We sell kits for DNA work to schools and small laboratories, whose benches are crowded and seldom have a separate power unit. We need a mini horizontal gel electrophoresis cell with its own mains power supply.

1. Volume and cost: 2,000 a year. The works cost goal is 90 US dollars complete, tooling apart.
2. Gels: it takes our 109 x 59 mm tray, or two 54 x 59 mm trays side by side, without drifting. It also takes our 117 x 117 mm long gel.
3. Buffer: 300 ml, around a tray and gel that displace up to 50 ml. Buffer is near pH 8.
4. Output: 25, 50, 75 and 100 V, as our protocols state, with at least 250 mA at 100 V. A timer runs to at least 60 minutes and then stops the output.
5. Mains: 120 V, 60 Hz, through our stock cord with an IEC 60320 C7 connector, which pulls out at about 15 N.
6. Safety: nobody can touch a live part, whether the product is closed, open or taken apart for washing. Opening the cell cuts both poles before a 12 mm finger can get in. It will be tested to IEC 61010-1.
7. Bench space: at most 220 x 160 x 65 mm, complete but without the cord. At most 0.8 kg empty.
8. Viewing: the user sees the gel during a run. Include a coloured background for viewing gels, which stores inside the cell.
9. Washing: everything that buffer touches is rinsed with deionised water and dried upside down. No autoclave. Rooms are at 4 to 40 °C.
10. Handling: whatever the user takes off and puts back needs at most 30 N. A tug on the cord frees the cord before it parts anything else.
11. Our shop: we assemble, solder, glue and test. We buy from moulders, casters, machinists, sheet-metal and spring shops, plastics fabricators, label printers, platers, board assemblers and catalogue houses.

---

## What 100 V does to a bowl of buffer

I size the output for 320 mA, above the 250 mA asked. At a smooth 100 V that is 100 V x 0.32 A = 32 W; the pulsed output chosen below has a higher effective value and gives about 45 W. In 300 ml of buffer this makes 45 x 60 / (300 x 4.18) = 2.2 °C a minute before losses, so the lid needs vents.

Rectified 120 V mains has a mean of 0.9 x 120 = 108 V. At nominal mains this reaches 100 V with no transformer, but the buffer then counts as live, at up to 170 V peak. Access to the buffer becomes the main safety case. Washing is the second: mains parts must stay dry.

## Where the supply sits and how it converts

| Choice | Option | Result |
|---|---|---|
| Place | Fixed in the tank | Mains parts go to the sink with it. Rejected |
| | Separate box on leads | Leaves live plugs and leads on the bench. Rejected |
| | Box that docks in the tank | Comes off for washing, no loose leads. Chosen |
| Conversion | 40 VA mains transformer | Adds roughly 0.7 kg to a 0.5 kg product; the limit is 0.8 kg. Rejected |
| | Isolated converter | Light, but needs a wound part and isolated feedback, against the cost goal. Rejected |
| | Bridge and phase-cut transistor | Small and cheap, but the buffer is live. Chosen |
| Tank | Glued acrylic sheet | Bay, ribs and ramps become separate glued pieces. Rejected |
| | One polycarbonate moulding | No joint below the buffer, and it can carry a snap. Chosen |

## Platform, wells and fill line

The tray seat is 110 x 60 mm and 2 mm deep, which leaves about 0.9 mm of play. The platform stands 21 mm above the well floors. The chamber is 117.5 mm wide there, and the corner ribs leave 117.4 mm the other way, so the long gel just fits at nominal sizes.

A small step in the wall marks the fill line at 35.5 mm. Below it lie 131 x 117 x 33 mm, less the platform, plus the seat: about 360 ml. The electrode grooves leave the chamber at 49 mm, well above the buffer.

Each electrode is 0.25 mm platinum wire of about 0.2 g (0.049 mm² x 195 mm x 0.0215 g/mm³). Corner posts trap the wires and screen their risers.

## A lid that breaks both poles

Behind a bridge, either pole alone keeps the buffer live, so each pole has its own microswitch. Two arms under the lid press the long levers 0.7 mm past their trip point (20 mm x sin 2°). The levers need 2 x 0.12 N; the lid weighs about 1.1 N. The switches should open after about 1.5 mm of lift at the arms.

Tilting is the hard case. Raised at the rear edge, the lid must rise 1.5 x 135 / 29 = 7 mm. The rear skirt overlaps the rim by 30 mm. Raised at the left edge, it opens the nearer switch at 7 to 8 mm, but the other only at 25 to 30 mm. There the second pole depends on a two-pole relay in the supply, which drops when current stops. If it sticks, skirts 17 mm deep would let a finger meet live buffer through a gap of up to 30 - 17 = 13 mm, so the skirts round the left end and along the rear reach 30 mm below the rim. Over the last 79 mm to the right the front skirt is only 5 mm deep. The lid has risen at most 30 x 79 / 194 = 12 mm there, which leaves 7 mm, too little for a 12 mm finger.

Eighteen slots, 4 mm wide, vent the clear lid and keep fingers out. They narrow to 3.9 mm at the top, which is too close to the 4 mm test pin of IEC 61010-1, so they must be made narrower.

## Docking without a live socket

The supply slides along the bay floor, with its side rails under two ribs. Ramps in the bay lift a sprung shutter by 4 mm. It is up 3.6 mm when the 2.5 mm pins reach it, enough for them to pass. Bronze clips grip the pins.

A slit frees a tongue of the bay wall, 2.7 mm thick and 11.5 mm high. A ridge on the supply bends it 1.8 mm at 28.5 mm from its root: 3 x 2,350 x 19 x 1.8 / 28.5³ = 10 N. A 56° rear flank would turn this into about 15 N before friction. With a low friction of 0.1 and the clips that makes about 22 N, which a stiff cord connector could outdo. Dry plastics can reach 0.3 or more, which would pass the 30 N limit. The ridge's rear flank is therefore square, and a tug on the cord does not bend the tongue clear.

To undock, the user pinches a finger tab that stands 8.5 mm out from the tongue, and pulls it aside with about 10 N. If the tongue then rests on the ridge, the supply slides out against 2 x 10 x 0.3 = 6 N of friction and 3 N from the clips, 9 N in all.

## Two boards in a palm-sized case

The power board screws to the base and the control board to the cover; a header joins them as the case closes. Their circuit components, the relay among them, are not drawn. The key stack therefore does not cross the seam. Plastic pillars sheathe the case screws and meet midway between the boards, 4 mm from each. Key caps and a film overlay separate the finger from the live control board.

A small switching regulator feeds the control circuits, at some extra cost. Dropper resistors would turn (108 - 5) V x 10 mA = 1 W into heat for every 10 mA drawn, and more on high mains. The supply's warmth in a 40 °C room is still to be measured.

## Materials and processes at 2,000 a year

| Pieces | Material | Process | What it asks of the shape |
|---|---|---|---|
| Tank, lid, corner posts | PC | Injection moulding | 1° main draft; tank slides for pin holes, snap slit and finger tab; lid slots along the draw |
| Switch carrier | PC V0 | Injection moulding | Slides for the switch slots |
| Supply base, cover, keys | PC-ABS V0 | Injection moulding | Ports and inlet opening on the parting line |
| Shutter | PA6 V0 | Injection moulding | Slots open downward |
| Contact pins | Brass, nickel-plated | Turning | Rounded tip, knurled collar |
| Socket contacts | Phosphor bronze, nickel-plated | Laser and bend | Inside bends of twice the thickness |
| Electrodes | Platinum | Wire bending | 0.8 mm bend radius |
| Shutter spring | Stainless steel | Coiling | Closed ends |
| Switch nut plates | Stainless steel | Laser, drill, tap | 2 mm thickness for an M2 thread |
| Viewing plate, guides | Acrylic | Laser cutting | One sheet thickness, 3 mm |
| Overlay, tape, label | PET | Die cutting | Rounded corners |
| Display pane, lead cover; LCD pad | PC; foam | Die cutting | Rounded corners |
| Boards | FR4 | Etching, placing, soldering | Notches round the case pillars |
| Electrode seals | Epoxy | Pouring | Open grooves in the rim |

**Bought:** microswitches, inlet, cord, LCD, LEDs, tactile switches, headers, screws and bumpers. One 2.5 x 14 mm screw serves the case and the carrier.

## Order of assembly

1. Solder leads to electrodes and pins. Lay the electrodes, glue the posts over them and pour the seals.
2. Thread the pin leads through the wall and press in the pins.
3. Set the switches on their carrier, wire them, seat the carrier and screw it from below. Fit the lead cover and label.
4. Put shutter, spring and power board in the base. Build keys and control board in the upturned cover. Close, drive four screws, then add pane, tape and overlay.
5. Test insulation, voltages and both switches. Dock the supply; add plate, lid and cord.

## Check against the brief

| Need | Verdict |
|---|---|
| 2,000 a year, 90 dollars | Processes suit the volume. Not costed; direct conversion, a one-piece tank and thin electrodes serve the cost goal |
| Trays and long gel | Trays met: 0.9 mm play for the large tray, 1.9 mm in all for two small ones. Long gel not shown: moulding tolerance can use up its 0.2 mm a side, so the tolerance must be agreed with the moulder or the chamber widened |
| 300 ml plus 50 ml | Met: about 360 ml below the fill line |
| Output and timer | Designed for 25, 50, 75 and 100 V, 320 mA and 99 minutes; to be tested, as the thermal cut-out may end a long run at full current early. Mains 10% low give a mean of only 97 V; a reservoir capacitor after the bridge would raise it, but has yet to be sized and given room |
| Mains and cord | Met: C8 inlet for the C7 connector |
| No live part touched | Not met yet: the skirts keep a 12 mm finger out until both switches open, but switches still wet from rinsing could keep the buffer live. To be tested with sealed ones and narrower lid slots, then to IEC 61010-1 |
| 220 x 160 x 65 mm | Met: 202 x 144.5 x 55 mm over lid, finger tab and inlet |
| 0.8 kg | Estimated 0.5 kg; to be weighed |
| Viewing | Met: clear lid; a blue plate stores on the platform. Turned over for use, it stands on four bumpers; two on a diagonal would let it tip onto a corner |
| Washing, 4 to 40 °C | Not met yet: the supply comes off before rinsing, and wetted pieces are PC and platinum, but the lid switches and the cathode's solder joint stay in the tank unsealed, in a box with a drain. Rinsing, drying upside down and warm-room running to be tested |
| 30 N, cord frees first | Met by the sums: 10 N at the finger tab, then 9 N to slide the supply out at a friction of 0.3. Pushing it back takes 10 x 1.5 = 15 N on the ridge's 40° front flank, 3 N of friction opposite and 3 N at the clips, 21 N in all; the square flank holds against the cord's 15 N. The finger tab is to be tested |

**Weak spots that remain:**
- Nothing senses buffer temperature; only the timer and current limit bound the heat. A sealed thermal cut-out in one electrode lead, against the chamber wall, must end the run before the buffer can scald; its setting has to be found by test. Until it is in, the safety need is missed.
- Wet, the lid switches could keep the buffer live, so sealed ones with potted solder tags must replace them. Those press back harder, and the lid can hold down only about 1.1 x 68 / 164 = 0.46 N at its two arms together. The switch and any added weight over the arms have to be worked out as one.
- The cathode's solder joint, bare in the same box, must be potted too. It hangs free just above the left switch, so a way to hold the resin round it has to be worked out.

The model below still lacks the sealed switches, potted cathode joint, cut-out and narrower lid slots. I won't release it for tooling until all four are in, and the long gel's fit and the output on low mains are settled.

design.py (build123d, millimetres) builds the pieces and their assembly, and ends with product, the parts list, where each made piece names the folder of its shop programs. Its other words: bodies: what moves as one, the first standing still; joins: how the copies of a body hold; joints: a tree, each at 0 in the pose drawn; after: joints that move first; holds_by: the pair that keeps a setting, or hand, or load; loose: taken away before the rest moves; flexible: thin and springy; stops: copies that meet at the end of a range; followers: pushed along until they touch; springs: their two ends; order: each copy with the way it comes from, and how far; show: about six seconds of the product at work; comes_out: pulls right out; bends: pressed aside as the other moves; in_place: wound, tied or threaded where it sits; limbs: a latch, tab or flap that bends as part of its piece; yearly: how many are made in a year; spec: the ratings, loads, sizes and flows of such a product; harnesses: wires and cables with their ends, holds and runs, cut to length. Part 1 of 2:

FILE: design.py
"""Mini horizontal gel electrophoresis cell with a docking power supply."""
from math import cos, radians, sin, tan

from build123d import *


DRAFT, RIB_DRAFT = 1, 0.6
SIDES = (-1, 1)
CUT = Mode.SUBTRACT

# Tank; plan sizes hold at the rim, from the middle of the chamber
RIM_Z, WALL = 52, 2.5
CHAMBER_X, CHAMBER_Y = 66.5, 59.5  # takes a long gel of 117 x 117
RIM_LEFT, RIM_RIGHT, RIM_Y, RIM_T = -73, 117, 65, 4
FILL_Z, FILL_STEP = 35.5, 0.25  # 300 ml of buffer round a gel on its tray
PLATFORM_X, PLATFORM_Z, ARCH_Z = 32, 23.5, 19
SEAT_X, SEAT_Y = 30, 55  # takes one 109 x 59 gel tray or two 54 x 59
PANEL_X = (41.5, 110)
TANK_GATE, TANK_SPRUE, DIMPLE = (49, 0), 5, 0.5
POST, POST_EDGE, POST_BACK, GLUE = 6, 1.6, 3.2, 0.1
BAY_X, BAY_W, BAY_Z, BAY_END = 91.5, 44, 24, 48
BAY_LEFT, BAY_RIGHT = BAY_X - BAY_W / 2, BAY_X + BAY_W / 2
BEVEL_Y, BEVEL_Z = 31, 40
PIN_WALL, BOX_REAR, BOX_STEP, LEDGE = -30.5, -34, -53, 0.8
BOX_NOTCH = 0.6  # shallow corner steps keep the wall thin
BOX_Z, DRAIN_L, DRAIN_W = 7.5, 30, 3  # the switch box's floor and drain stand clear of the bench
TOWER_Y, TOWER_SEAT, TOWER_Z = -46.5, 35, 43  # hollow tower for the carrier's screw
LABEL_L, LABEL_W, LABEL_Y, FILM_T = 47.5, 11, -46.5, 0.125
RIB_Y, RIB_T, RIB_GAP = -1, 2, 38.8
HOLD_Z = 39.7  # the ribs end here and hold the supply's rails down
RAMP_X, RAMP_W, RAMP_H, RAMP_TOE, RAMP_TOP, RAMP_FOOT = 4, 2.5, 6, 1.2, -17.5, -10
SLIT, TONGUE_END, TONGUE_Z, TONGUE_BACK = 1.2, 0.5, 36.7, BAY_RIGHT + 2.5  # upper slit of the snap tongue
TAB_END = TONGUE_BACK + 8.5  # finger tab that frees the snap
GROOVE_Y, GROOVE_W, GROOVE_Z, GROOVE_END = -62.2, 1.6, 49, 84  # groove for the anode lead
STRIP_W, STRIP_T = 4, 0.5

# Electrodes, pins and lid switches
WIRE_D, WIRE_BEND, WIRE_Z = 0.25, 0.8, 49.8
RISER_X, RISER_Y, WIRE_INSET = CHAMBER_X - 1.3, CHAMBER_Y - 1.3, 2.7
TAIL, SEAL_AT, SEAL_L, LEAD_D = 10, 1.5, 3.4, 1  # wire tails
PIN_X, PIN_D, PIN_L, PIN_TIP, PIN_CHAMFER = 8, 2.5, 12.5, 1, 0.3
COLLAR_D, COLLAR_T, COLLAR_PRESS, PILOT_END = 4, 2.6, 0.03, 4  # the knurl makes the collar 0.3 larger
SPILL_D, SPILL_END = 1.5, 7.5  # the pin's solder spill
CARRIER_T, CARRIER_REAR, HOOD_X, HOOD_Z = 1.5, -37, 10.5, 42
ARM_X, ARM_INNER, ARM_T, ARM_PLAY, ARM_RIB = 14, 12, 2.2, 0.4, 1.2
ARM_KNEE, ARM_TIP, TIP_W, TIP_T = 47, 41, 6.5, 1.4  # length and taper of the arms
SWITCH_L, SWITCH_H, SWITCH_T, SWITCH_HOLES = 19.8, 10.2, 6.4, 9.5  # subminiature microswitch
SWITCH_Y, SWITCH_Z = -48.2, 32.7
BRACKET_T, BRACKET_W, BRACKET_Z, BRACKET_HOLE, SETTING = 1.5, 15, 29, 2.2, 1
NUT_PLATE_L, NUT_PLATE_W, NUT_PLATE_T, SWITCH_SCREW = 15, 5, 2, 2
LEVER_Y, LEVER_Z, LEVER_L = -7.5, 8.8, 21
OVERTRAVEL, LEVER_SWING = 2, 8  # degrees past the operating point (0.7 at the arm); from there up to the free position
TAG_Y, TAG_Z = (-8, 0, 8), -6.4  # common, normally open, normally closed
BRACKET_X = ARM_X - SWITCH_T / 2

# Lid
LID_LEFT, LID_RIGHT, LID_Y, LID_T = -77.5, 119.7, 70.5, 3
NOTCH_X, NOTCH_Y = 70.5, -19
SKIRT_Z, SHORT_SKIRT_X, SHORT_SKIRT_Z = 22, 38, 47  # the long skirts cover the rim until both switches open
SLOT_L, SLOT_W, SLOT_PITCH, SLOT_ROWS = 56, 4, (62.5, 12), 9
LOCATOR_X, LOCATOR_Y, PLAY = (-69, 34), 58, 0.3
LEAD_IN = 35  # degrees, under the skirts and their ribs

# Viewing plate
PLATE_L, PLATE_W, PLATE_T = 115, 95, 3
GUIDE_L, GUIDE_W, GUIDE_X = 20, 2.5, 33.5
BUMPER_X, BUMPER_Y = 44.5, 38

# Supply; x from its middle, z from its underside, plan sizes at the seam
SUPPLY_W, SUPPLY_H, NOSE, REAR, SHELL = 38.5, 28, -30.3, 71, 2
NOSE_H, STEP_FOOT, STEP_TOP, EDGE_R, INNER_R = 24, -19, -16.5, 1.2, 0.5
SEAM_Z, LIP_T, LIP_H = 13, 0.9, 1.5  # pins and inlet lie on the seam
SNAP_Y, SNAP_H = -4.4, 2.1  # holds harder than the cord's plug
RAIL_W, RAIL_H, RAIL_Y, RAIL_LEAD = 43.3, HOLD_Z - BAY_Z - SEAM_Z - 0.2, (-27, 46), 8
PORT_D, PORT_MOUTH = 3.2, 5.2
BASE_GATE, BASE_SPRUE = (0, 20), 4
CHANNEL_W, CHANNEL_H = RAMP_W + 0.8, RAMP_H + 0.4
SHUTTER_W, SHUTTER_T, SHUTTER_Y, SHUTTER_TOP, SHUTTER_SLOT = 25, 1.5, -27.2, 19.5, 3.5
SPRING_D, SPRING_WIRE, SPRING_Y, SPRING_L = 3.5, 0.25, -24.4, NOSE_H - SHELL - SEAM_Z
BOARD_W, BOARD_T, POWER_Z, BOARD_GAP = 33, 1.6, 9.4, 8
POWER_Y, CONTROL_Y = (-24.5, 56.5), (-16, 56.5)
CONTROL_Z = POWER_Z + BOARD_T + BOARD_GAP
POWER_SCREWS, CONTROL_SCREWS, BOSS_D, BOSS_PILOT = [(-13, -2.5), (13, 40)], [(0, -9.5), (0, 31)], 4.8, 1.8
PILLAR_X, PILLAR_Y, PILLAR_D = 12, (-10, 31), 5.6
PILLAR_Z = 15  # the pillars that sheathe the case screws meet midway between the boards, 7 of creepage from live copper
SCREWS = [(s * PILLAR_X, y) for y in PILLAR_Y for s in SIDES]
SCREW_Z, SCREW_L, SCREW_BORE, SCREW_PILOT, HEAD_ROOM = 6.5, 14, 2.9, 2.1, 5.6
HEADER, HEADER_WAYS, HEADER_PIN, INCH_PITCH = (-13.5, 8.7), 6, 0.64, 2.54
CLIP_T, CLIP_H, CLIP_W, CLIP_R, CLIP_Y = 0.3, 4.5, 4, 0.6, -14.2  # its back keeps reinforced clearance to the case screw
CLIP_LEAF, CLIP_LEAN, CLIP_LIP, CLIP_FLARE = 10.3, 5, 1.5, 30
LEG_AT, LEG_W, LEG_L, LEAF_CLEAR = 1.5, 1, 2.8, 0.5
INLET_W, INLET_H, INLET_FACE, INLET_DEPTH, INLET_LEG_Y = 22, 11.6, 74, 15.5, 54
INLET_PITCH, INLET_PIN = 8.6, 2.36  # IEC 60320 C8
PLUG_END, WALL_PLUG = 119, (121, 160, 8)
OVERLAY_W, OVERLAY_L, OVERLAY_Y, TAPE_Z = 34, 78, 27.5, SUPPLY_H - 2 * FILM_T
LCD_Y, WINDOW_L, WINDOW_W = 55.5, 21, 7.6
LCD_PIN_Y, LCD_WAYS, LCD_PITCH = 48.5, 12, 2
PANE_L, PANE_W, PANE_T = 24, 10.6, 0.75
PAD_L, PAD_W, PAD_T, PAD_Y = 20, 5, 2, 53.5
KEY_X, KEY_D, OVAL_L, OVAL_W, KEY_TRAVEL, TACT_H = 6.3, 8.3, 15.5, 7.5, 0.25, 4.3
TIME_Y, RUN_Y = 39.5, -2.7
ROUND_KEYS, OVAL_KEY = [(-KEY_X, TIME_Y), (KEY_X, TIME_Y), (-KEY_X, RUN_Y)], (KEY_X, 18.3)
VOLT_LEDS, RUN_LED = [(-KEY_X, 27.5 - 6.1 * i) for i in range(4)], (KEY_X, RUN_Y)
KEYS, LEDS = [*ROUND_KEYS, OVAL_KEY], [*VOLT_LEDS, RUN_LED]
PARTS_Z = CONTROL_Z + BOARD_T
LCD_Z, LCD_T = PARTS_Z + PAD_T, 2.8
RELIEF_W, RELIEF_H = 1.5, 0.3
KEY_FLANGE, KEY_H, PIP_D, PIP_H = 1, 2.6, 3, 0.3
KEY_WINDOWS = [(0, TIME_Y, 27, 14), (5, OVAL_KEY[1], 18, 14), (-KEY_X, -2, 15, 13)]  # free of adhesive

PIN_Z = BAY_Z + SEAM_Z
WALL_LEAN = (RIM_Z - PIN_Z) * tan(radians(RIB_DRAFT))
PIN_Y = PIN_WALL + WALL_LEAN


def drafted(sketch, z0, z1, angle=DRAFT, mode=Mode.ADD, end_r=0):
    """A plan sketch extruded from z0 to z1, narrowing on the way; end_r rounds the edges at z1."""
    for face in sketch.faces():
        with BuildPart() as prism:
            extrude(Pos(0, 0, z0) * face, z1 - z0, dir=(0, 0, 1))
            if angle:
                draft(prism.faces().filter_by(Plane.XY, reverse=True), Plane.XY.offset(z0), angle if z1 > z0 else -angle)
            if end_r:
                fillet(prism.edges().group_by(Axis.Z)[-1 if z1 > z0 else 0], end_r)
        add(prism.part, mode=mode)


def block(x0, x1, y0, y1, z0, z1, angle=DRAFT, r=0, end_r=0, mode=Mode.ADD):
    """A drafted block, its plan given at z0."""
    with BuildSketch() as plan:
        with Locations(((x0 + x1) / 2, (y0 + y1) / 2)):
            Rectangle(abs(x1 - x0), abs(y1 - y0))
        if r:
            fillet(plan.vertices(), r)
    drafted(plan.sketch, z0, z1, angle, mode, end_r)


def rounds(places, d, z0, z1, angle=0, mode=Mode.ADD):
    """Upright bosses, pins or holes, d across at z0."""
    with BuildSketch() as plan:
        with Locations(*places):
            Circle(d / 2)
    drafted(plan.sketch, z0, z1, angle, mode)


def across(points, x0, x1, mode=Mode.ADD):
    """A side profile of (y, z) points, extruded from x0 to x1."""
    with BuildSketch(Plane.YZ.offset(x0)) as side:
        Polygon(*points, align=None)
    extrude(side.sketch, x1 - x0, dir=(1, 0, 0), mode=mode)


def lengthwise(places, d, y0, y1, mode=Mode.ADD):
    """Pins or holes along y, at (x, z) places."""
    with BuildSketch(Plane.XZ.offset(-y0)) as end:
        with Locations(*places):
            Circle(d / 2)
    extrude(end.sketch, y0 - y1, mode=mode)


def bar(w, h, r, y0, y1, z=0, mode=Mode.ADD):
    """A rounded bar along y."""
    with BuildSketch(Plane.XZ.offset(-y0)) as end:
        with Locations((0, z)):
            RectangleRounded(w, h, r)
    extrude(end.sketch, y0 - y1, mode=mode)


def gate_dimple(place, sprue):
    """A hollow in the underside, which lets the nippers cut the sprue flush with the standing face."""
    rounds([place], sprue + 5, 0, DIMPLE, 45, CUT)
    rounds([place], sprue, DIMPLE, 0, DRAFT)


def slab(x, y, thickness, r):
    """A rounded rectangle of sheet, lying on z = 0."""
    with BuildPart() as sheet:
        block(-x / 2, x / 2, -y / 2, y / 2, 0, thickness, 0, r=r)
    return sheet.part


def tank_outside():
    x, y = CHAMBER_X + WALL, CHAMBER_Y + WALL
    with BuildPart() as body:
        block(-x, x, -y, y, RIM_Z, 0, r=WALL, end_r=1)
        block(PANEL_X[0], RIM_RIGHT, -y, BAY_END, RIM_Z, 0, r=2, end_r=1)
        block(RIM_LEFT, BAY_LEFT, -RIM_Y, RIM_Y, RIM_Z, RIM_Z - RIM_T, r=2)
        block(0, RIM_RIGHT, -RIM_Y, BOX_STEP, RIM_Z, RIM_Z - RIM_T, r=2)
        block(*PANEL_X, -y - 0.5, BOX_STEP, RIM_Z, 0)  # raised name panel
    return body.part


def strip_plan(gap=0):
    with BuildSketch() as plan:
        with Locations((GROOVE_END + 1, GROOVE_Y - STRIP_W / 2)):
            Rectangle(GROOVE_END + CHAMBER_X + 2, STRIP_W, align=(Align.MAX, Align.MIN))
        fillet(plan.vertices(), 1)
        if gap:
            offset(amount=gap)
    return plan.sketch


def tongue_slit():
    """The slit round the snap tongue, and the recess that thins it."""
    root, outside = PIN_WALL + 1, RIM_RIGHT + 3
    with BuildPart() as slit:
        block(BAY_X + RIB_GAP / 2, outside, root, TONGUE_END + SLIT, BAY_Z, HOLD_Z, 0)
        block(BAY_X, TONGUE_BACK, root, TONGUE_END, BAY_Z + SLIT, TONGUE_Z, 0, mode=CUT)
    return slit.part


def rib_window():
    """The room under the left rib, open through the bay's floor, which it drains."""
    with BuildPart() as window:
        block(BAY_LEFT - 0.3, BAY_X - RIB_GAP / 2 + 0.6, RIB_Y - RIB_T, RIB_Y + RIB_T, BAY_Z - WALL - 1, HOLD_Z, RIB_DRAFT)
    return window.part


def label_seat(x):
    return Pos(x, LABEL_Y, RIM_Z - FILM_T) * slab(LABEL_L + 0.4, LABEL_W + 0.4, FILM_T, 1.7)


def make_tank():
    seat_z = RIM_Z - CARRIER_T
    with BuildPart() as tank:
        add(tank_outside())
        # chamber, with a step for the fill line and a ribbed pocket in each corner
        x, y = CHAMBER_X, CHAMBER_Y
        block(-x, x, -y, y, RIM_Z, FILL_Z, mode=CUT)
        block(FILL_STEP - x, x - FILL_STEP, FILL_STEP - y, y - FILL_STEP, RIM_Z, WALL, r=WALL, end_r=1, mode=CUT)
        lean = (RIM_Z - WALL) * tan(radians(DRAFT))
        near, far, proud = POST + 2 * GLUE - lean, POST + 1.3 + lean, POST_EDGE + lean
        for i in SIDES:
            for j in SIDES:
                block(i * x, i * (x - far), j * y, j * (y - far), RIM_Z, WALL, mode=CUT)
                block(i * (x - near), i * (x - far), j * (y - proud), j * (y + 1.2), WALL, RIM_Z)
                block(i * (x - proud), i * (x + 1.2), j * (y - near), j * (y - far), WALL, RIM_Z)
        # platform, tray seat and the arch below
        block(-PLATFORM_X, PLATFORM_X, -y - 1, y + 1, WALL, PLATFORM_Z)
        block(-SEAT_X, SEAT_X, -SEAT_Y, SEAT_Y, PLATFORM_Z, ARCH_Z + WALL, mode=CUT)
        block(WALL - PLATFORM_X, PLATFORM_X - WALL, -RIM_Y, RIM_Y, 0, ARCH_Z, end_r=1, mode=CUT)
        gate_dimple(TANK_GATE, TANK_SPRUE)
        # supply bay, hollow below, with guide ribs and shutter ramps
        block(BAY_LEFT, BAY_RIGHT, PIN_WALL, BAY_END + 2, RIM_Z, BAY_Z, RIB_DRAFT, mode=CUT)
        block(BAY_LEFT - 1, BAY_RIGHT, PIN_WALL - 1, BAY_END + 2, 0, BAY_Z - WALL, mode=CUT)
        across([(BEVEL_Y, RIM_Z), (BAY_END, BEVEL_Z), (BAY_END, RIM_Z)], BAY_X, RIM_RIGHT + 1, CUT)
        for s in SIDES:
            block(BAY_X + s * RIB_GAP / 2, BAY_X + s * (BAY_W / 2 + 1), RIB_Y - RIB_T / 2, RIB_Y + RIB_T / 2, BAY_Z, RIM_Z, RIB_DRAFT)
            ramp = BAY_X + s * RAMP_X
            block(ramp - RAMP_W / 2, ramp + RAMP_W / 2, PIN_WALL - 1, RAMP_FOOT, BAY_Z, BAY_Z + RAMP_H)
        across([(RAMP_FOOT, BAY_Z + RAMP_TOE), (RAMP_FOOT + 1, BAY_Z + RAMP_H), (RAMP_TOP, BAY_Z + RAMP_H)], BAY_X - PIN_X, BAY_X + PIN_X, CUT)
        # slits free the snap tongue, which carries the lower part of the right rib
        block(BAY_RIGHT - 2, BAY_RIGHT, PIN_WALL + 1, TONGUE_END + SLIT, 0, BAY_Z, mode=CUT)
        add([tongue_slit(), rib_window()], mode=CUT)
        # finger tab, in line with the tongue's rib, to pull the tongue clear of the supply's ridge
        with BuildSketch(mode=Mode.PRIVATE) as tab:
            Polygon((TONGUE_BACK - 0.5, RIB_Y - RIB_T / 2), (TAB_END, RIB_Y - 0.7), (TAB_END, RIB_Y + 0.7), (TONGUE_BACK - 0.5, RIB_Y + RIB_T / 2), align=None)
        drafted(tab.sketch, BAY_Z + SLIT, TONGUE_Z, 0)
        # switch box, hollow below; the carrier rests on a ledge and two ribs, and is screwed to a tower
        block(BAY_LEFT, BAY_RIGHT, BOX_STEP, BOX_REAR, RIM_Z, BOX_Z, RIB_DRAFT, mode=CUT)
        for ledge, floor in ((0, seat_z), (LEDGE, BOX_Z)):
            block(BAY_LEFT + BOX_NOTCH, BAY_RIGHT - BOX_NOTCH, ledge - y, BOX_STEP + 2, RIM_Z, floor, RIB_DRAFT, mode=CUT)
        for wall in (BAY_LEFT, BAY_RIGHT):
            block(wall - 1.6, wall + 1.6, CARRIER_REAR - 5, CARRIER_REAR - 2.8, BOX_Z, seat_z, RIB_DRAFT)
        block(BAY_LEFT - 1, BAY_RIGHT, 1 - y, PIN_WALL, 0, BOX_Z - WALL, mode=CUT)
        add(Pos(BAY_X, CARRIER_REAR, BOX_Z - WALL) * slab(DRAIN_L, DRAIN_W, WALL, 1), mode=CUT)
        tower = [(BAY_X, TOWER_Y)]
        rounds(tower, 10, BOX_Z, TOWER_SEAT + WALL, DRAFT)
        rounds(tower, PILLAR_D, TOWER_SEAT, TOWER_Z, DRAFT)
        rounds(tower, HEAD_ROOM + 1, BOX_Z - WALL, TOWER_SEAT, DRAFT, CUT)
        rounds(tower, SCREW_BORE, TOWER_SEAT, TOWER_Z, RIB_DRAFT, CUT)
        add(label_seat(BAY_X), mode=CUT)
        pins = [(BAY_X + s * PIN_X, PIN_Z) for s in SIDES]
        lengthwise(pins, PIN_D + 0.1, PIN_Y, BOX_REAR - 1, CUT)
        lengthwise(pins, COLLAR_D - COLLAR_PRESS, PIN_Y + 1, PIN_Y - COLLAR_T, CUT)
        # wire grooves in the rim
        half = GROOVE_W / 2
        drafted(strip_plan(GLUE), RIM_Z, RIM_Z - STRIP_T, 0, CUT)
        block(-RISER_X - half, GROOVE_END, GROOVE_Y - half, GROOVE_Y + half, RIM_Z, GROOVE_Z, 0, mode=CUT)
        block(-RISER_X - half, -RISER_X + half, GROOVE_Y, -RISER_Y, RIM_Z, GROOVE_Z, 0, mode=CUT)
        block(GROOVE_END - 6, GROOVE_END, GROOVE_Y, BOX_STEP, RIM_Z, GROOVE_Z, 0, mode=CUT)
        block(RISER_X, RISER_X + TAIL, -RISER_Y - half, -RISER_Y + half, RIM_Z, GROOVE_Z, 0, mode=CUT)
    return tank.part


def make_post():
    """Holds the wire down and screens its riser; the origin is the chamber's corner."""
    front = [(POST, 0), (POST, POST_EDGE), (POST_EDGE, POST), (0, POST)]
    with BuildPart() as post:
        for back, foot in (([(0, POST_BACK), (POST_BACK, 0)], WALL), ([(0, 0)], RIM_Z - CARRIER_T)):
            with BuildSketch(mode=Mode.PRIVATE) as plan:
                Polygon(*front, *back, align=None)
            drafted(plan.sketch, RIM_Z, foot)
        with Locations(Location((0, 0, WALL), (0, 0, 45))):
            Box(3 * POST, 1, 1, mode=CUT)  # notch over the wire
    return post.part


def electrode_path(side):
    """From behind the rear post, along the well's floor and up to the rim; side -1 is the anode."""
    x, run, z = side * RISER_X, side * (RISER_X - WIRE_INSET), WALL + WIRE_D / 2
    path = [(x, RISER_Y, ARCH_Z), (x, RISER_Y, z), (run, RISER_Y - WIRE_INSET, z), (run, WIRE_INSET - RISER_Y, z), (x, -RISER_Y, z), (x, -RISER_Y, WIRE_Z)]
    if side < 0:
        path.append((x, GROOVE_Y, WIRE_Z))
    return [*path, (x + TAIL, *path[-1][1:])]


def electrode(side):
    with BuildPart() as wire:
        with BuildLine() as path:
            FilletPolyline(*electrode_path(side), radius=WIRE_BEND)
        with BuildSketch(Plane(electrode_path(side)[0])):
            Circle(WIRE_D / 2)
        sweep(path=path.wire())
    return wire.part


def make_anode():
    return electrode(-1)


def make_cathode():
    return electrode(1)


def wire_seal(top, end):
    with BuildPart() as seal:
        block(-GROOVE_W / 2, GROOVE_W / 2, SEAL_AT, end, GROOVE_Z, top, 0)
        lengthwise([(0, WIRE_Z)], WIRE_D, 0, TAIL, CUT)
        lengthwise([(0, WIRE_Z)], LEAD_D, TAIL, 2 * TAIL, CUT)
    return seal.part


def make_anode_seal():
    """Pots the tail, its solder joint and the end of the lead."""
    return wire_seal(RIM_Z - STRIP_T, TAIL + 2 * SEAL_L)


def make_cathode_seal():
    return wire_seal(RIM_Z, SEAL_AT + SEAL_L)


def make_label():
    return slab(LABEL_L, LABEL_W, FILM_T, 1.5)


def make_lead_cover():
    with BuildPart() as strip:
        extrude(strip_plan(), STRIP_T)
    return strip.part


def make_pin():
    """Its lead is soldered to the spill and threaded through the wall before the knurled collar is pressed in with ultrasound."""
    with BuildPart() as pin:
        rounds([(0, 0)], COLLAR_D, -COLLAR_T, 0)
        chamfer(pin.edges().sort_by(Axis.Z)[0], PIN_CHAMFER)
        rounds([(0, 0)], PIN_D, -PILOT_END, PIN_L)
        fillet(pin.edges().sort_by(Axis.Z)[-1], PIN_TIP)
        rounds([(0, 0)], SPILL_D, -SPILL_END, 0)
    return pin.part


def bracket_slots():
    """Each switch is slid along these until it trips at its depth under the carrier's top, then clamped."""
    with BuildPart() as slots:
        with BuildSketch(Plane.YZ):
            with Locations((SWITCH_Y, SWITCH_Z)), GridLocations(SWITCH_HOLES, 0, 2, 1):
                SlotCenterToCenter(2 * SETTING, BRACKET_HOLE, rotation=90)
        extrude(amount=ARM_X, both=True)
    return slots.part


def make_carrier():
    x, under = BAY_W / 2 - 0.1, RIM_Z - CARRIER_T
    with BuildPart() as carrier:
        block(-x, x, BOX_STEP + 0.1, CARRIER_REAR - 1.5, RIM_Z, under, 0)
        block(2.4 - x, x - 2.4, BOX_STEP, CARRIER_REAR, RIM_Z, under, 0)
        block(BOX_NOTCH - x, x - BOX_NOTCH, 0.1 - CHAMBER_Y, SWITCH_Y, RIM_Z, under, 0)
        add(label_seat(0), mode=CUT)
        # switch brackets and screw boss
        front, rear, wall, inner = SWITCH_Y - BRACKET_W / 2, SWITCH_Y + BRACKET_W / 2, CARRIER_REAR - 1, BRACKET_X - BRACKET_T
        across([(front - 0.25, under), (front, BRACKET_Z), (rear, BRACKET_Z), (rear + 0.15, HOOD_Z), (wall, HOOD_Z), (wall + 0.1, under)], -BRACKET_X, BRACKET_X)
        block(-inner, inner, front - 1, CARRIER_REAR, BRACKET_Z, under, RIB_DRAFT, mode=CUT)
        add(bracket_slots(), mode=CUT)
        rounds([(0, TOWER_Y)], PILLAR_D, under, TOWER_Z, DRAFT)
        rounds([(0, TOWER_Y)], SCREW_PILOT, TOWER_Z, under, RIB_DRAFT, CUT)
        # upright wall and hood over the pins' spills
        block(-HOOD_X, HOOD_X, CARRIER_REAR - CARRIER_T, BOX_REAR - 0.4, under, HOOD_Z, RIB_DRAFT)
        block(-x, x, CARRIER_REAR, BOX_REAR, under, HOOD_Z + CARRIER_T, RIB_DRAFT, mode=CUT)
    return carrier.part


def make_nut_plate():
    with BuildPart() as plate:
        block(-NUT_PLATE_L / 2, NUT_PLATE_L / 2, -NUT_PLATE_W / 2, NUT_PLATE_W / 2, 0, NUT_PLATE_T, 0, r=1)
        with GridLocations(SWITCH_HOLES, 0, 2, 1):
            Hole(SWITCH_SCREW / 2)
    return plate.part


def make_switch():
    """The origin lies between its two holes; the lever lies on top and points along +y."""
    with BuildPart() as switch:
        with BuildSketch(Plane.YZ):
            with Locations((0, SWITCH_H / 2 - 2.9)):
                Rectangle(SWITCH_L, SWITCH_H)
            with GridLocations(SWITCH_HOLES, 0, 2, 1):
                Circle(1.2, mode=CUT)
        extrude(amount=SWITCH_T / 2, both=True)
        with Locations(*[(0, y, TAG_Z + 2) for y in TAG_Y]):
            Box(2, 0.5, 4)
        with Locations((0, LEVER_Y, LEVER_Z)):
            with GridLocations(5, 0, 2, 1):
                Box(1, 3, 3.2)
            Cylinder(0.55, SWITCH_T, rotation=(0, 90, 0), mode=CUT)
    return switch.part


def make_lever():
    """Drawn at its operating point; the origin lies on the pivot."""
    with BuildPart() as lever:
        with BuildSketch(Plane.YZ):
            Circle(0.9)
            Rectangle(LEVER_L, 0.3, align=(Align.MIN, Align.CENTER))
        extrude(amount=1.8, both=True)
        Cylinder(0.5, 6, rotation=(0, 90, 0))
    return lever.part


def lid_outside():
    with BuildPart() as body:
        with BuildSketch(mode=Mode.PRIVATE) as plan:
            Polygon((LID_LEFT, -LID_Y), (LID_RIGHT, -LID_Y), (LID_RIGHT, NOTCH_Y), (NOTCH_X, NOTCH_Y), (NOTCH_X, LID_Y), (LID_LEFT, LID_Y), align=None)
            fillet(plan.vertices().sort_by_distance((NOTCH_X, NOTCH_Y))[1:], 4)
            fillet(plan.vertices().sort_by_distance((NOTCH_X, NOTCH_Y))[0], 1)
        drafted(plan.sketch, SKIRT_Z, RIM_Z + LID_T, end_r=1.5)
    return body.part


def lid_arms():
    """Two ribbed arms on a web press the switch levers down; they end above the skirts, and taper to find their slot and to tilt out of it."""
    front, outer = CARRIER_REAR + ARM_PLAY, BAY_W / 2 - ARM_PLAY
    with BuildPart() as arms:
        block(ARM_INNER, outer, front, front + ARM_T, RIM_Z, ARM_KNEE, RIB_DRAFT)
        with BuildSketch(Plane.XY.offset(ARM_TIP)) as tip:
            with Locations((ARM_INNER + 0.15, front + 0.15)):
                Rectangle(TIP_W, TIP_T, align=Align.MIN)
        loft([arms.faces().sort_by(Axis.Z)[0], tip.sketch], ruled=True)
        block(outer - ARM_RIB, outer, front - ARM_RIB, front + 1, RIM_Z, ARM_KNEE, RIB_DRAFT)
        mirror(about=Plane.YZ)
        block(-ARM_X, ARM_X, front + PLAY, front + ARM_T - PLAY, RIM_Z, ARM_KNEE + 1, RIB_DRAFT)
    return arms.part


def make_lid():
    with BuildPart() as lid:
        add(lid_outside())
        block(LID_LEFT + LID_T, RIM_RIGHT + 3 * PLAY, LID_T - LID_Y, LID_Y - LID_T, SKIRT_Z, RIM_Z, r=1.5, mode=CUT)
        block(SHORT_SKIRT_X, LID_RIGHT + 2, -LID_Y - 2, 0, SKIRT_Z, SHORT_SKIRT_Z, 3, mode=CUT)
        block(BAY_LEFT - PLAY, BAY_X, 0, LID_Y + 2, SKIRT_Z, RIM_Z, mode=CUT)  # the rear skirt ends clear of the supply's rail
        with BuildSketch(Plane.XY.offset(RIM_Z)):
            with GridLocations(*SLOT_PITCH, 2, SLOT_ROWS):
                SlotOverall(SLOT_L, SLOT_W)
        extrude(amount=LID_T + 1, taper=DRAFT, mode=CUT)
        # ribs centre the skirts on the rim; a flange narrows the gap over the supply's nose
        for s in SIDES:
            for x in LOCATOR_X:
                block(x - 1, x + 1, s * (RIM_Y + PLAY), s * (LID_Y - 1), RIM_Z, SKIRT_Z, RIB_DRAFT)
            block(LID_LEFT + 1, RIM_LEFT - PLAY, s * LOCATOR_Y - 1, s * LOCATOR_Y + 1, RIM_Z, SKIRT_Z, RIB_DRAFT)
        block(BAY_LEFT + 2, BAY_RIGHT - 2, NOTCH_Y - 3.5, NOTCH_Y - 1, RIM_Z, RIM_Z - 2)
        # one lead-in runs from the skirts' edges up the ribs, and another under the short skirt
        block(LID_LEFT + 2, LID_RIGHT, 2 - LID_Y, LID_Y - 2, SKIRT_Z, ARM_TIP, LEAD_IN, mode=CUT)
        block(BAY_X, LID_RIGHT - 1.2, -RIM_Y - 1, 0, SHORT_SKIRT_Z, SHORT_SKIRT_Z + 2, LEAD_IN, mode=CUT)
        add(Pos(BAY_X, 0) * lid_arms())
    return lid.part


def make_plate():
    return slab(PLATE_L, PLATE_W, PLATE_T, 1)


def make_guide():
    return slab(GUIDE_W, GUIDE_L, PLATE_T, 0.5)


def make_bumper():
    with BuildPart() as bumper:
        rounds([(0, 0)], 8, 0, 2.2)
        fillet(bumper.edges().sort_by(Axis.Z)[-1], 2)
    return bumper.part


def shell_block(z, inset, **options):
    """The supply's outline, drafted from the seam to z."""
    x = SUPPLY_W / 2 - inset
    block(-x, x, NOSE + inset, REAR - inset, SEAM_Z, z, r=max(2.5 - inset, 1), **options)


def shell_lip(grow, mode):
    """The tongue along both sides of the seam, or its groove."""
    inner = SUPPLY_W / 2 - SHELL
    for s in SIDES:
        block(s * (inner - grow), s * (inner + LIP_T + grow), NOSE + 4 - grow, REAR - 4 + grow, SEAM_Z, SEAM_Z + LIP_H + grow, 0, mode=mode)


def shell_ports():
    with BuildPart() as ports:
        lengthwise([(s * PIN_X, SEAM_Z) for s in SIDES], PORT_D, NOSE, NOSE + SHELL + 0.5)
        with Locations(*[(s * PIN_X, NOSE + 0.4, SEAM_Z) for s in SIDES]):
            Cone(PORT_MOUTH / 2, PORT_D / 2, 1, rotation=(-90, 0, 0))
        bar(INLET_W + 0.2, INLET_H + 0.2, 2, REAR - SHELL - 0.5, REAR, SEAM_Z)
    return ports.part


def ramp_channels():
    with BuildPart() as channels:
        for x in (-RAMP_X, RAMP_X):
            block(x - CHANNEL_W / 2, x + CHANNEL_W / 2, NOSE - 1, RAMP_FOOT + 1, 0, CHANNEL_H)
    return channels.part


def make_base():
    side, track = SUPPLY_W / 2, SHUTTER_Y + SHUTTER_T / 2 + 0.2
    with BuildPart() as base:
        shell_block(0, 0, end_r=EDGE_R)
        with BuildSketch(mode=Mode.PRIVATE) as snap:  # ridge that snaps past the bay's right rib
            Polygon((side - 1, SNAP_Y - 4.1), (side + SNAP_H, SNAP_Y - 0.4), (side + SNAP_H, SNAP_Y + 2.3), (side - 1, SNAP_Y + 2.3), align=None)
        drafted(snap.sketch, SEAM_Z, SHELL)
        shell_block(SHELL, SHELL, end_r=INNER_R, mode=CUT)
        shell_lip(0, Mode.ADD)
        for s in SIDES:  # roofs over the ramps, and the shutter's track
            block(s * (RAMP_X - 2.8), s * (RAMP_X + 2.8), track, RAMP_FOOT + 2.2, SHELL, CHANNEL_H + 1)
            block(s * (SHUTTER_W / 2 - 2), s * (side - 1.5), track, track + 1.3, SHELL, SEAM_Z, RIB_DRAFT)
            block(s * (SHUTTER_W / 2 + PLAY), s * (SHUTTER_W / 2 + 1.6), NOSE + 1, track + 1, SHELL, SEAM_Z, RIB_DRAFT)
        add(ramp_channels(), mode=CUT)
        rounds(SCREWS, 8.2, SHELL, POWER_Z, DRAFT)
        rounds(SCREWS, PILLAR_D, POWER_Z, PILLAR_Z, DRAFT)
        rounds(SCREWS, HEAD_ROOM, 0, SCREW_Z, DRAFT, CUT)
        rounds(SCREWS, SCREW_BORE, SCREW_Z, PILLAR_Z, RIB_DRAFT, CUT)
        rounds(POWER_SCREWS, BOSS_D, SHELL, POWER_Z, DRAFT)
        rounds(POWER_SCREWS, BOSS_PILOT, POWER_Z, SHELL + 1, RIB_DRAFT, CUT)
        gate_dimple(BASE_GATE, BASE_SPRUE)
        add(shell_ports(), mode=CUT)
    return base.part


def cover_form(inset):
    """The cover's outside, or the room in it."""
    top, low, back = SUPPLY_H - inset, NOSE_H - inset, inset / 2
    with BuildPart() as form:
        shell_block(top, inset)
        across([(NOSE, low), (STEP_FOOT + back, low), (STEP_TOP + back, top), (NOSE, top)], -SUPPLY_W, SUPPLY_W, CUT)
        fillet(form.edges().filter_by_position(Axis.Z, low - 0.1, top + 0.1), INNER_R if inset else EDGE_R)
    return form.part


def supply_rails():
    """Run along the bay's walls and under its ribs, before the ramps lift the shutter."""
    front, rear = RAIL_Y
    half = [(SUPPLY_W / 2 - 1, front), (RAIL_W / 2, front + RAIL_LEAD / 2), (RAIL_W / 2, rear)]
    with BuildPart() as rails:
        with BuildSketch(mode=Mode.PRIVATE) as plan:
            Polygon(*half, *[(-x, y) for x, y in half[::-1]], align=None)
        drafted(plan.sketch, SEAM_Z, SEAM_Z + RAIL_H)
        across([(front, SEAM_Z + 0.5), (front + RAIL_LEAD, SEAM_Z + RAIL_H), (front, SEAM_Z + RAIL_H)], -RAIL_W, RAIL_W, CUT)
    return rails.part


def key_plan(oval, grow=0):
    with BuildSketch() as plan:
        if oval:
            Ellipse(OVAL_L / 2 + grow, OVAL_W / 2 + grow)
        else:
            Circle(KEY_D / 2 + grow)
    return plan.sketch


def make_cover():
    ceiling = SUPPLY_H - SHELL
    with BuildPart() as cover:
        add(cover_form(0))
        add(supply_rails())
        add(cover_form(SHELL), mode=CUT)
        shell_lip(0.1, CUT)
        add(shell_ports(), mode=CUT)
        # pillars for the case screws; ribs and bosses carry the control board
        rounds(SCREWS, PILLAR_D, ceiling, PILLAR_Z, RIB_DRAFT)
        for x, y in SCREWS:
            block(x - 0.6, x + 0.6, y - 4.2, y + 4.2, ceiling, PARTS_Z, RIB_DRAFT)
        rounds(SCREWS, SCREW_PILOT, PILLAR_Z, ceiling, RIB_DRAFT, CUT)
        rounds(CONTROL_SCREWS, BOSS_D, ceiling, PARTS_Z, DRAFT)
        rounds(CONTROL_SCREWS, BOSS_PILOT, PARTS_Z, ceiling + 0.4, RIB_DRAFT, CUT)
        rounds([(0, SPRING_Y)], SPRING_D - 0.8, NOSE_H - SHELL, NOSE_H - SHELL - 3, 15)
        add(Pos(0, OVERLAY_Y, TAPE_Z) * slab(OVERLAY_W + 0.4, OVERLAY_L + 0.4, 2 * FILM_T, 0.7), mode=CUT)
        add(Pos(0, LCD_Y, TAPE_Z - PANE_T) * slab(PANE_L + 0.4, PANE_W + 0.4, PANE_T, 0.7), mode=CUT)
        with BuildSketch(Plane.XY.offset(ceiling)):
            with Locations((0, LCD_Y)):
                RectangleRounded(WINDOW_L, WINDOW_W, 0.5)
            with Locations(*LEDS):
                Circle(1.6)
        extrude(amount=SHELL, mode=CUT)
        # key holes, relieved below for the flange, and above so that the overlay can flex
        for place in KEYS:
            for grow, z, depth in ((0.2, ceiling, SHELL), (RELIEF_W, ceiling, RELIEF_H), (RELIEF_W, TAPE_Z, -RELIEF_H)):
                extrude(Pos(*place, z) * key_plan(place == OVAL_KEY, grow), depth, mode=CUT)
    return cover.part


def make_overlay():
    return slab(OVERLAY_W, OVERLAY_L, FILM_T, 0.5)


def make_overlay_tape():
    """Double-sided; its windows leave the overlay free over the keys and clear over the display."""
    with BuildPart() as tape:
        add(make_overlay())
        for x, y, length, width in [*KEY_WINDOWS, (0, LCD_Y, WINDOW_L, WINDOW_W)]:
            add(Pos(x, y - OVERLAY_Y) * slab(length, width, FILM_T, 0.5), mode=CUT)
    return tape.part


def make_pane():
    return slab(PANE_L, PANE_W, PANE_T, 0.5)


def make_lcd_pad():
    return slab(PAD_L, PAD_W, PAD_T, 0.5)


def key(oval):
    """Keeps the finger away from the live board; its flange lies under the cover, and its pip just under the overlay."""
    with BuildPart() as cap:
        extrude(key_plan(oval, 0.8), KEY_FLANGE)
        extrude(key_plan(oval), KEY_H)
        rounds([(0, 0)], PIP_D, KEY_H, KEY_H + PIP_H, 45)
    return cap.part


def make_round_key():
    return key(False)


def make_oval_key():
    return key(True)


def make_shutter():
    """Drawn lifted, with its two slots open to the pins."""
    x, front, back = SHUTTER_W / 2, SHUTTER_Y - SHUTTER_T / 2, SHUTTER_Y + SHUTTER_T / 2
    slot = SHUTTER_SLOT / 2
    with BuildPart() as shutter:
        block(-x, x, front, back, SEAM_Z, SHUTTER_TOP, RIB_DRAFT)
        lengthwise([(s * PIN_X, SEAM_Z) for s in SIDES], 2 * slot, front, back, CUT)
        for left, right in ((-x, -PIN_X - slot), (slot - PIN_X, PIN_X - slot), (PIN_X + slot, x)):
            block(left, right, front, back, SEAM_Z, RAMP_H, RIB_DRAFT)
        across([(front, RAMP_H), (front + 0.9, RAMP_H), (front, RAMP_H + 0.8)], -x, x, CUT)
        block(-2, 2, SHUTTER_Y, SPRING_Y + 2, SEAM_Z, SEAM_Z - SHUTTER_T)
        rounds([(0, SPRING_Y)], SPRING_D - 0.8, SEAM_Z, SEAM_Z + 5, DRAFT)
    return shutter.part


def make_spring():
    with BuildPart() as spring:
        rounds([(0, 0)], SPRING_D, 0, SPRING_L)
        Hole(SPRING_D / 2 - SPRING_WIRE)
    return spring.part


def clip_point(along):
    """A place on the middle line of the socket's right leaf."""
    return Vector(CLIP_W / 2, 0) + Vector(0, -along).rotate(Axis.Z, -CLIP_LEAN)


def make_socket():
    """A two-leaf clip, drawn free: each leaf stands about 0.3 into the pin."""
    waist, leg = clip_point(CLIP_LEAF), clip_point(LEG_AT).Y
    right = [clip_point(0), waist, waist + Vector(0, -CLIP_LIP).rotate(Axis.Z, CLIP_FLARE)]
    with BuildPart() as socket:
        with BuildSketch():
            with BuildLine():
                FilletPolyline(*[(-p.X, p.Y) for p in right[::-1]], *right, radius=CLIP_R + CLIP_T / 2)
            trace(line_width=CLIP_T)
        extrude(amount=CLIP_H + LEG_L)
        for s, high in ((1, LEG_L), (-1, LEG_L + LEAF_CLEAR)):  # ahead of the legs the leaves clear the board
            block(-CLIP_W, CLIP_W, leg + s * LEG_W / 2, s * (CLIP_LEAF + CLIP_LIP), 0, high, 0, mode=CUT)
    return socket.part


HEADER_PINS = [(HEADER[0], HEADER[1] + ((HEADER_WAYS - 1) / 2 - i) * INCH_PITCH) for i in range(HEADER_WAYS)]
LCD_PINS = [((i - (LCD_WAYS - 1) / 2) * LCD_PITCH, LCD_PIN_Y) for i in range(LCD_WAYS)]
INLET_LEGS = [(s * INLET_PITCH / 2, INLET_LEG_Y) for s in SIDES]
SOCKET_LEGS = [(i * PIN_X + j * clip_point(LEG_AT).X, CLIP_Y + clip_point(LEG_AT).Y) for i in SIDES for j in SIDES]
SCREW_HOLE, HEADER_HOLE, LEG_HOLE, LEAD_HOLE = 2.4, 1, 1.3, 0.9


def board_plan(span):
    with BuildSketch() as plan:
        with Locations((0, sum(span) / 2)):
            Rectangle(BOARD_W, span[1] - span[0])
        with Locations((0, SPRING_Y)):
            Rectangle(6, 6, mode=CUT)  # room for the shutter's foot
        fillet(plan.vertices(), 1)
        with Locations(*[(s * BOARD_W / 2, y) for s in SIDES for y in PILLAR_Y]):
            SlotCenterToCenter(BOARD_W - 2 * PILLAR_X, PILLAR_D + 0.4, mode=CUT)
    return plan.sketch


def board(span, screws, leads, d):
    with BuildPart() as part:
        extrude(board_plan(span), BOARD_T)
        for places, size in ((screws, SCREW_HOLE), (HEADER_PINS, HEADER_HOLE), (leads, d)):
            with Locations(*places):
                Hole(size / 2)
    return part.part


def make_power_board():
    return board(POWER_Y, POWER_SCREWS, INLET_LEGS + SOCKET_LEGS, LEG_HOLE)


def make_control_board():
    return board(CONTROL_Y, CONTROL_SCREWS, LCD_PINS + [(x + s * INCH_PITCH / 2, y) for x, y in LEDS for s in SIDES], LEAD_HOLE)


def make_header():
    with BuildPart() as header:
        with Locations((*HEADER, 1.25)):
            Box(2.5, HEADER_WAYS * INCH_PITCH, 2.5)
        with Locations(*[(*p, 1.75) for p in HEADER_PINS]):
            Box(HEADER_PIN, HEADER_PIN, 9.5)
    return header.part


def make_receptacle():
    """Hangs under the control board, and stops 0.5 short of the header's body."""
    with BuildPart() as receptacle:
        with Locations((*HEADER, -2.5)):
            Box(2.5, HEADER_WAYS * INCH_PITCH, 5)
        with Locations(*[(*p, -3) for p in HEADER_PINS]):
            Box(HEADER_PIN, HEADER_PIN, 4.5, mode=CUT)
        rounds(HEADER_PINS, 0.7, 0, BOARD_T + 1)
    return receptacle.part


def make_lcd():
    with BuildPart() as lcd:
        block(-13, 13, LCD_PIN_Y - 0.5, LCD_Y + 6, LCD_Z, LCD_Z + LCD_T, 0)
        rounds(LCD_PINS, 0.7, CONTROL_Z - 1, LCD_Z)
    return lcd.part


def make_led():
    with BuildPart() as led:
        rounds([(0, 0)], 3, 0, 5.2)
        fillet(led.edges().sort_by(Axis.Z)[-1], 1.4)
        rounds([(0, 0)], 3.8, 0, 1)
        with Locations((0, 0, -2)), GridLocations(INCH_PITCH, 0, 2, 1):
            Box(0.5, 0.5, 4)
    return led.part


def make_tact():
    with BuildPart() as tact:
        block(-3, 3, -3, 3, 0, 3.5, 0)
        rounds([(0, 0)], 3.6, 2 - KEY_TRAVEL, 3.5, mode=CUT)
        with Locations((0, 0, 0.15)), GridLocations(0, 4.5, 1, 2):
            Box(9, 0.7, 0.3)
    return tact.part


def make_tact_stem():
    with BuildPart() as stem:
        rounds([(0, 0)], 3.5, 2, TACT_H)
    return stem.part


POLES = [(s * INLET_PITCH / 2, 0) for s in SIDES]


def make_inlet():
    floor = INLET_FACE - INLET_DEPTH
    with BuildPart() as inlet:
        bar(28, 16, 2, REAR, INLET_FACE)
        fillet(inlet.edges().group_by(Axis.Y)[-1], 1)
        bar(INLET_W, INLET_H, 2, floor - 1.5, REAR)
        bar(25, 14, 2, REAR - SHELL - 1.7, REAR - SHELL - 0.2)
        lengthwise(POLES, 8.2, floor, INLET_FACE, CUT)
        bar(INLET_PITCH, 4.2, 1, floor, INLET_FACE, mode=CUT)
        lengthwise(POLES, INLET_PIN, floor, INLET_FACE - 1)
        with Locations(*INLET_LEGS):
            Box(0.8, 4, 0.8, align=(Align.CENTER, Align.MIN, Align.MAX))
            Box(0.8, 0.8, 5, align=(Align.CENTER, Align.CENTER, Align.MAX))
    return inlet.part


def strain_relief(y0, w, h, y1):
    with BuildPart() as relief:
        for y, size in ((y0, (w, h)), (y1, (9.5, 7))):
            with BuildSketch(Plane.XZ.offset(-y)):
                RectangleRounded(*size, 3)
        loft()
    return relief.part


def make_cord_plug():
    tip, grip, neck = INLET_FACE - INLET_DEPTH, 80, 96
    with BuildPart() as plug:
        lengthwise(POLES, 8, tip, grip)
        bar(INLET_PITCH, 4, 1, tip, grip)
        lengthwise(POLES, INLET_PIN, tip, INLET_FACE, CUT)
        bar(18.5, 11.5, 3, grip, neck)
        bar(16, 9, 3, neck, neck + 6)
        for i in range(3):
            bar(17.5, 10.5, 3, neck + 0.8 + 1.8 * i, neck + 1.8 + 1.8 * i)
        add(strain_relief(neck + 6, 16.5, 10, PLUG_END))
        with Locations(*[(5.5 * (-1) ** (i + 1), neck + 9 + 3.6 * i, s * 4.5) for i in range(4) for s in SIDES]):
            Box(10, 1.8, 4, mode=CUT)
    return plug.part


def make_wall_plug():
    with BuildPart() as plug:
        add(strain_relief(16, 14, 11, 0))
        bar(22, 2 * WALL_PLUG[2], 3, 16, 30)
        with Locations((0, 38)), GridLocations(12.7, 0, 2, 1):  # NEMA 1-15 blades
            Box(1.5, 16, 6.35)
    return plug.part


def make_screw(d, length, head_d, head_h):
    with BuildPart() as screw:
        rounds([(0, 0)], head_d, 0, head_h)
        rounds([(0, 0)], d, 0, -length)
        fillet(screw.edges().sort_by(Axis.Z)[-1], 0.8)
        chamfer(screw.edges().sort_by(Axis.Z)[0], 0.25)
        with Locations((0, 0, head_h)), PolarLocations(0, 2, angular_range=180):
            Box(d, 0.5, head_h, mode=CUT)
    return screw.part


def copies(name, count):
    return [f"{name}-{i + 1}" for i in range(count)]

if __name__ == "__main__":
    post, pin, switch, lever = make_post(), make_pin(), make_switch(), make_lever()
    guide, bumper, socket, led = make_guide(), make_bumper(), make_socket(), make_led()
    tact, stem, round_key, nut_plate = make_tact(), make_tact_stem(), make_round_key(), make_nut_plate()
    switch_screw, case_screw, board_screw = make_screw(SWITCH_SCREW, 10, 4, 1.6), make_screw(2.5, SCREW_L, 4.4, 1.8), make_screw(2.2, 6.5, 4.2, 1.8)
    supply = Pos(BAY_X, 0, BAY_Z)
    corners = [(-CHAMBER_X, -CHAMBER_Y), (CHAMBER_X, -CHAMBER_Y), (CHAMBER_X, CHAMBER_Y), (-CHAMBER_X, CHAMBER_Y)]
    switches = [Pos(BAY_X + s * ARM_X, SWITCH_Y, SWITCH_Z) for s in SIDES]
    bolts = [Pos(BAY_X + s * BRACKET_X, SWITCH_Y + k * SWITCH_HOLES / 2, SWITCH_Z) * Rot(0, 90 * s, 0) for s in SIDES for k in SIDES]
    assembly = Compound(children=[
        Location() * make_tank(),  # Tank-1
        Location() * make_anode(),  # Anode-1
        Location() * make_cathode(),  # Cathode-1
        *[Pos(*p) * Rot(0, 0, 90 * i) * Pos(GLUE, GLUE) * post for i, p in enumerate(corners)],  # Corner post
        Pos(-RISER_X, GROOVE_Y) * Rot(0, 0, -90) * make_anode_seal(),  # Anode seal-1
        Pos(RISER_X, -RISER_Y) * Rot(0, 0, -90) * make_cathode_seal(),  # Cathode seal-1
        Pos(0, 0, RIM_Z - STRIP_T) * make_lead_cover(),  # Lead cover-1
        *[Pos(BAY_X + s * PIN_X, PIN_Y, PIN_Z) * Rot(-90, 0, 0) * pin for s in SIDES],  # Contact pin
        Pos(BAY_X, 0) * make_carrier(),  # Switch carrier-1
        *[place * switch for place in switches],  # Microswitch
        *[place * Pos(0, LEVER_Y, LEVER_Z) * Rot(-OVERTRAVEL, 0, 0) * lever for place in switches],  # Microswitch lever
        *[place * Pos(0, 0, SWITCH_T) * switch_screw for place in bolts],  # Switch screw
        *[Pos(BAY_X + s * (BRACKET_X - BRACKET_T), SWITCH_Y, BRACKET_Z) * Rot(0, -s * (90 + RIB_DRAFT), 0) * Pos(s * (SWITCH_Z - BRACKET_Z), 0) * Rot(0, 0, 90) * nut_plate for s in SIDES],  # Nut plate
        Pos(BAY_X, TOWER_Y, TOWER_SEAT) * Rot(180, 0, 0) * case_screw,  # Carrier screw-1
        Pos(BAY_X, LABEL_Y, RIM_Z - FILM_T) * make_label(),  # Tamper label-1
        Location() * make_lid(),  # Lid-1
        Pos(0, 0, PLATFORM_Z) * make_plate(),  # Viewing plate-1
        *[Pos(i * GUIDE_X, j * (PLATE_W - GUIDE_L) / 2, PLATFORM_Z - PLATE_T) * guide for i in SIDES for j in SIDES],  # Plate guide
        *[Pos(i * BUMPER_X, j * BUMPER_Y, PLATFORM_Z + PLATE_T) * bumper for i in SIDES for j in SIDES],  # Bumper
        supply * make_base(),  # Supply base-1
        supply * make_cover(),  # Supply cover-1
        supply * Pos(0, OVERLAY_Y, TAPE_Z + FILM_T) * make_overlay(),  # Overlay-1
        supply * Pos(0, OVERLAY_Y, TAPE_Z) * make_overlay_tape(),  # Overlay tape-1
        supply * Pos(0, LCD_Y, TAPE_Z - PANE_T) * make_pane(),  # Display pane-1
        supply * make_shutter(),  # Shutter-1
        supply * Pos(0, SPRING_Y, SEAM_Z) * make_spring(),  # Shutter spring-1
        supply * Pos(0, 0, POWER_Z) * make_power_board(),  # Power board-1
        *[supply * Pos(s * PIN_X, CLIP_Y, POWER_Z + BOARD_T - LEG_L) * socket for s in SIDES],  # Socket contact
        supply * Pos(0, 0, SEAM_Z) * make_inlet(),  # Inlet-1
        supply * Pos(0, 0, POWER_Z + BOARD_T) * make_header(),  # Header-1
        *[supply * Pos(*p, POWER_Z + BOARD_T) * board_screw for p in POWER_SCREWS],  # Power board screw
        *[supply * Pos(*p, CONTROL_Z) * Rot(180, 0, 0) * board_screw for p in CONTROL_SCREWS],  # Control board screw
        supply * Pos(0, 0, CONTROL_Z) * make_receptacle(),  # Receptacle-1
        supply * Pos(0, 0, CONTROL_Z) * make_control_board(),  # Control board-1
        supply * Pos(0, PAD_Y, PARTS_Z) * make_lcd_pad(),  # LCD pad-1
        supply * make_lcd(),  # LCD-1
        *[supply * Pos(*p, PARTS_Z + 1.5) * led for p in VOLT_LEDS],  # Voltage LED
        supply * Pos(*RUN_LED, PARTS_Z + 1.5) * led,  # Run LED-1
        *[supply * Pos(*p, PARTS_Z) * tact for p in KEYS],  # Tactile switch
        *[supply * Pos(*p, PARTS_Z) * stem for p in KEYS],  # Tactile stem
        *[supply * Pos(*p, PARTS_Z + TACT_H) * round_key for p in ROUND_KEYS],  # Round key
        supply * Pos(*OVAL_KEY, PARTS_Z + TACT_H) * make_oval_key(),  # Oval key-1
        *[supply * Pos(*p, SCREW_Z) * Rot(180, 0, 0) * case_screw for p in SCREWS],  # Case screw
        supply * Pos(0, 0, SEAM_Z) * make_cord_plug(),  # Cord plug-1
        Pos(*WALL_PLUG) * make_wall_plug(),  # Wall plug-1
    ])

WHITE, BLUE, BLACK = "#ecebee plastic", "#2a2f9e plastic", "black plastic"
UP, DOWN, BACK, FRONT, LEFT, RIGHT = [0, 0, 1], [0, 0, -1], [0, 1, 0], [0, -1, 0], [-1, 0, 0], [1, 0, 0]
UNDOCK, LID_LIFT = 60, 40
SEALS = ["Anode seal-1", "Cathode seal-1"]
CONTACTS = [["Socket contact-1", "Contact pin-1"], ["Socket contact-2", "Contact pin-2"]]
DOCK_DRAG = ["Shutter spring-1", ["Supply base-1", "Tank-1"], *CONTACTS]
LEVERS = {"left lever": "Microswitch lever-1", "right lever": "Microswitch lever-2"}
LID_DRAG = [["Lid-1", lever] for lever in LEVERS.values()]
SUPPLY_GRIP, LID_GRIP = [BAY_X, REAR - 3, RIM_Z], [0, LID_Y, RIM_Z]
MICROSWITCH = "subminiature long hinge lever microswitch 125 V 3 A, 0.12 N"
CORD_SET = "mains cord set, NEMA 1-15 plug to IEC 60320 C7 plug, 125 V 2.5 A, 15 N"
TACT = "tactile switch 6 x 6 x 4.3, 12 V 50 mA, 1.6 N"
CASE_SCREW = {"bought": f"thread-forming screw for plastics 2.5 x {SCREW_L}, blunt, pan head, stainless A2", "finish": "stainless steel", "grams": 0.5,
              "threads": [{"male": True, "d": 2.5, "pitch": -1.12, "from": [0, 0, 0], "to": [0, 0, -SCREW_L]}]}
KEY_CAPS = dict(zip(("up key", "down key", "run key", "voltage key"), [*copies("Round key", 3), "Oval key-1"]))
ON_POWER_BOARD = [*copies("Socket contact", 2), "Inlet-1", "Header-1"]
ON_CONTROL_BOARD = ["LCD-1", *copies("Voltage LED", 4), "Run LED-1", *copies("Tactile switch", 4)]
CELL_AMPS, MAINS_AMPS = 0.32, 0.6
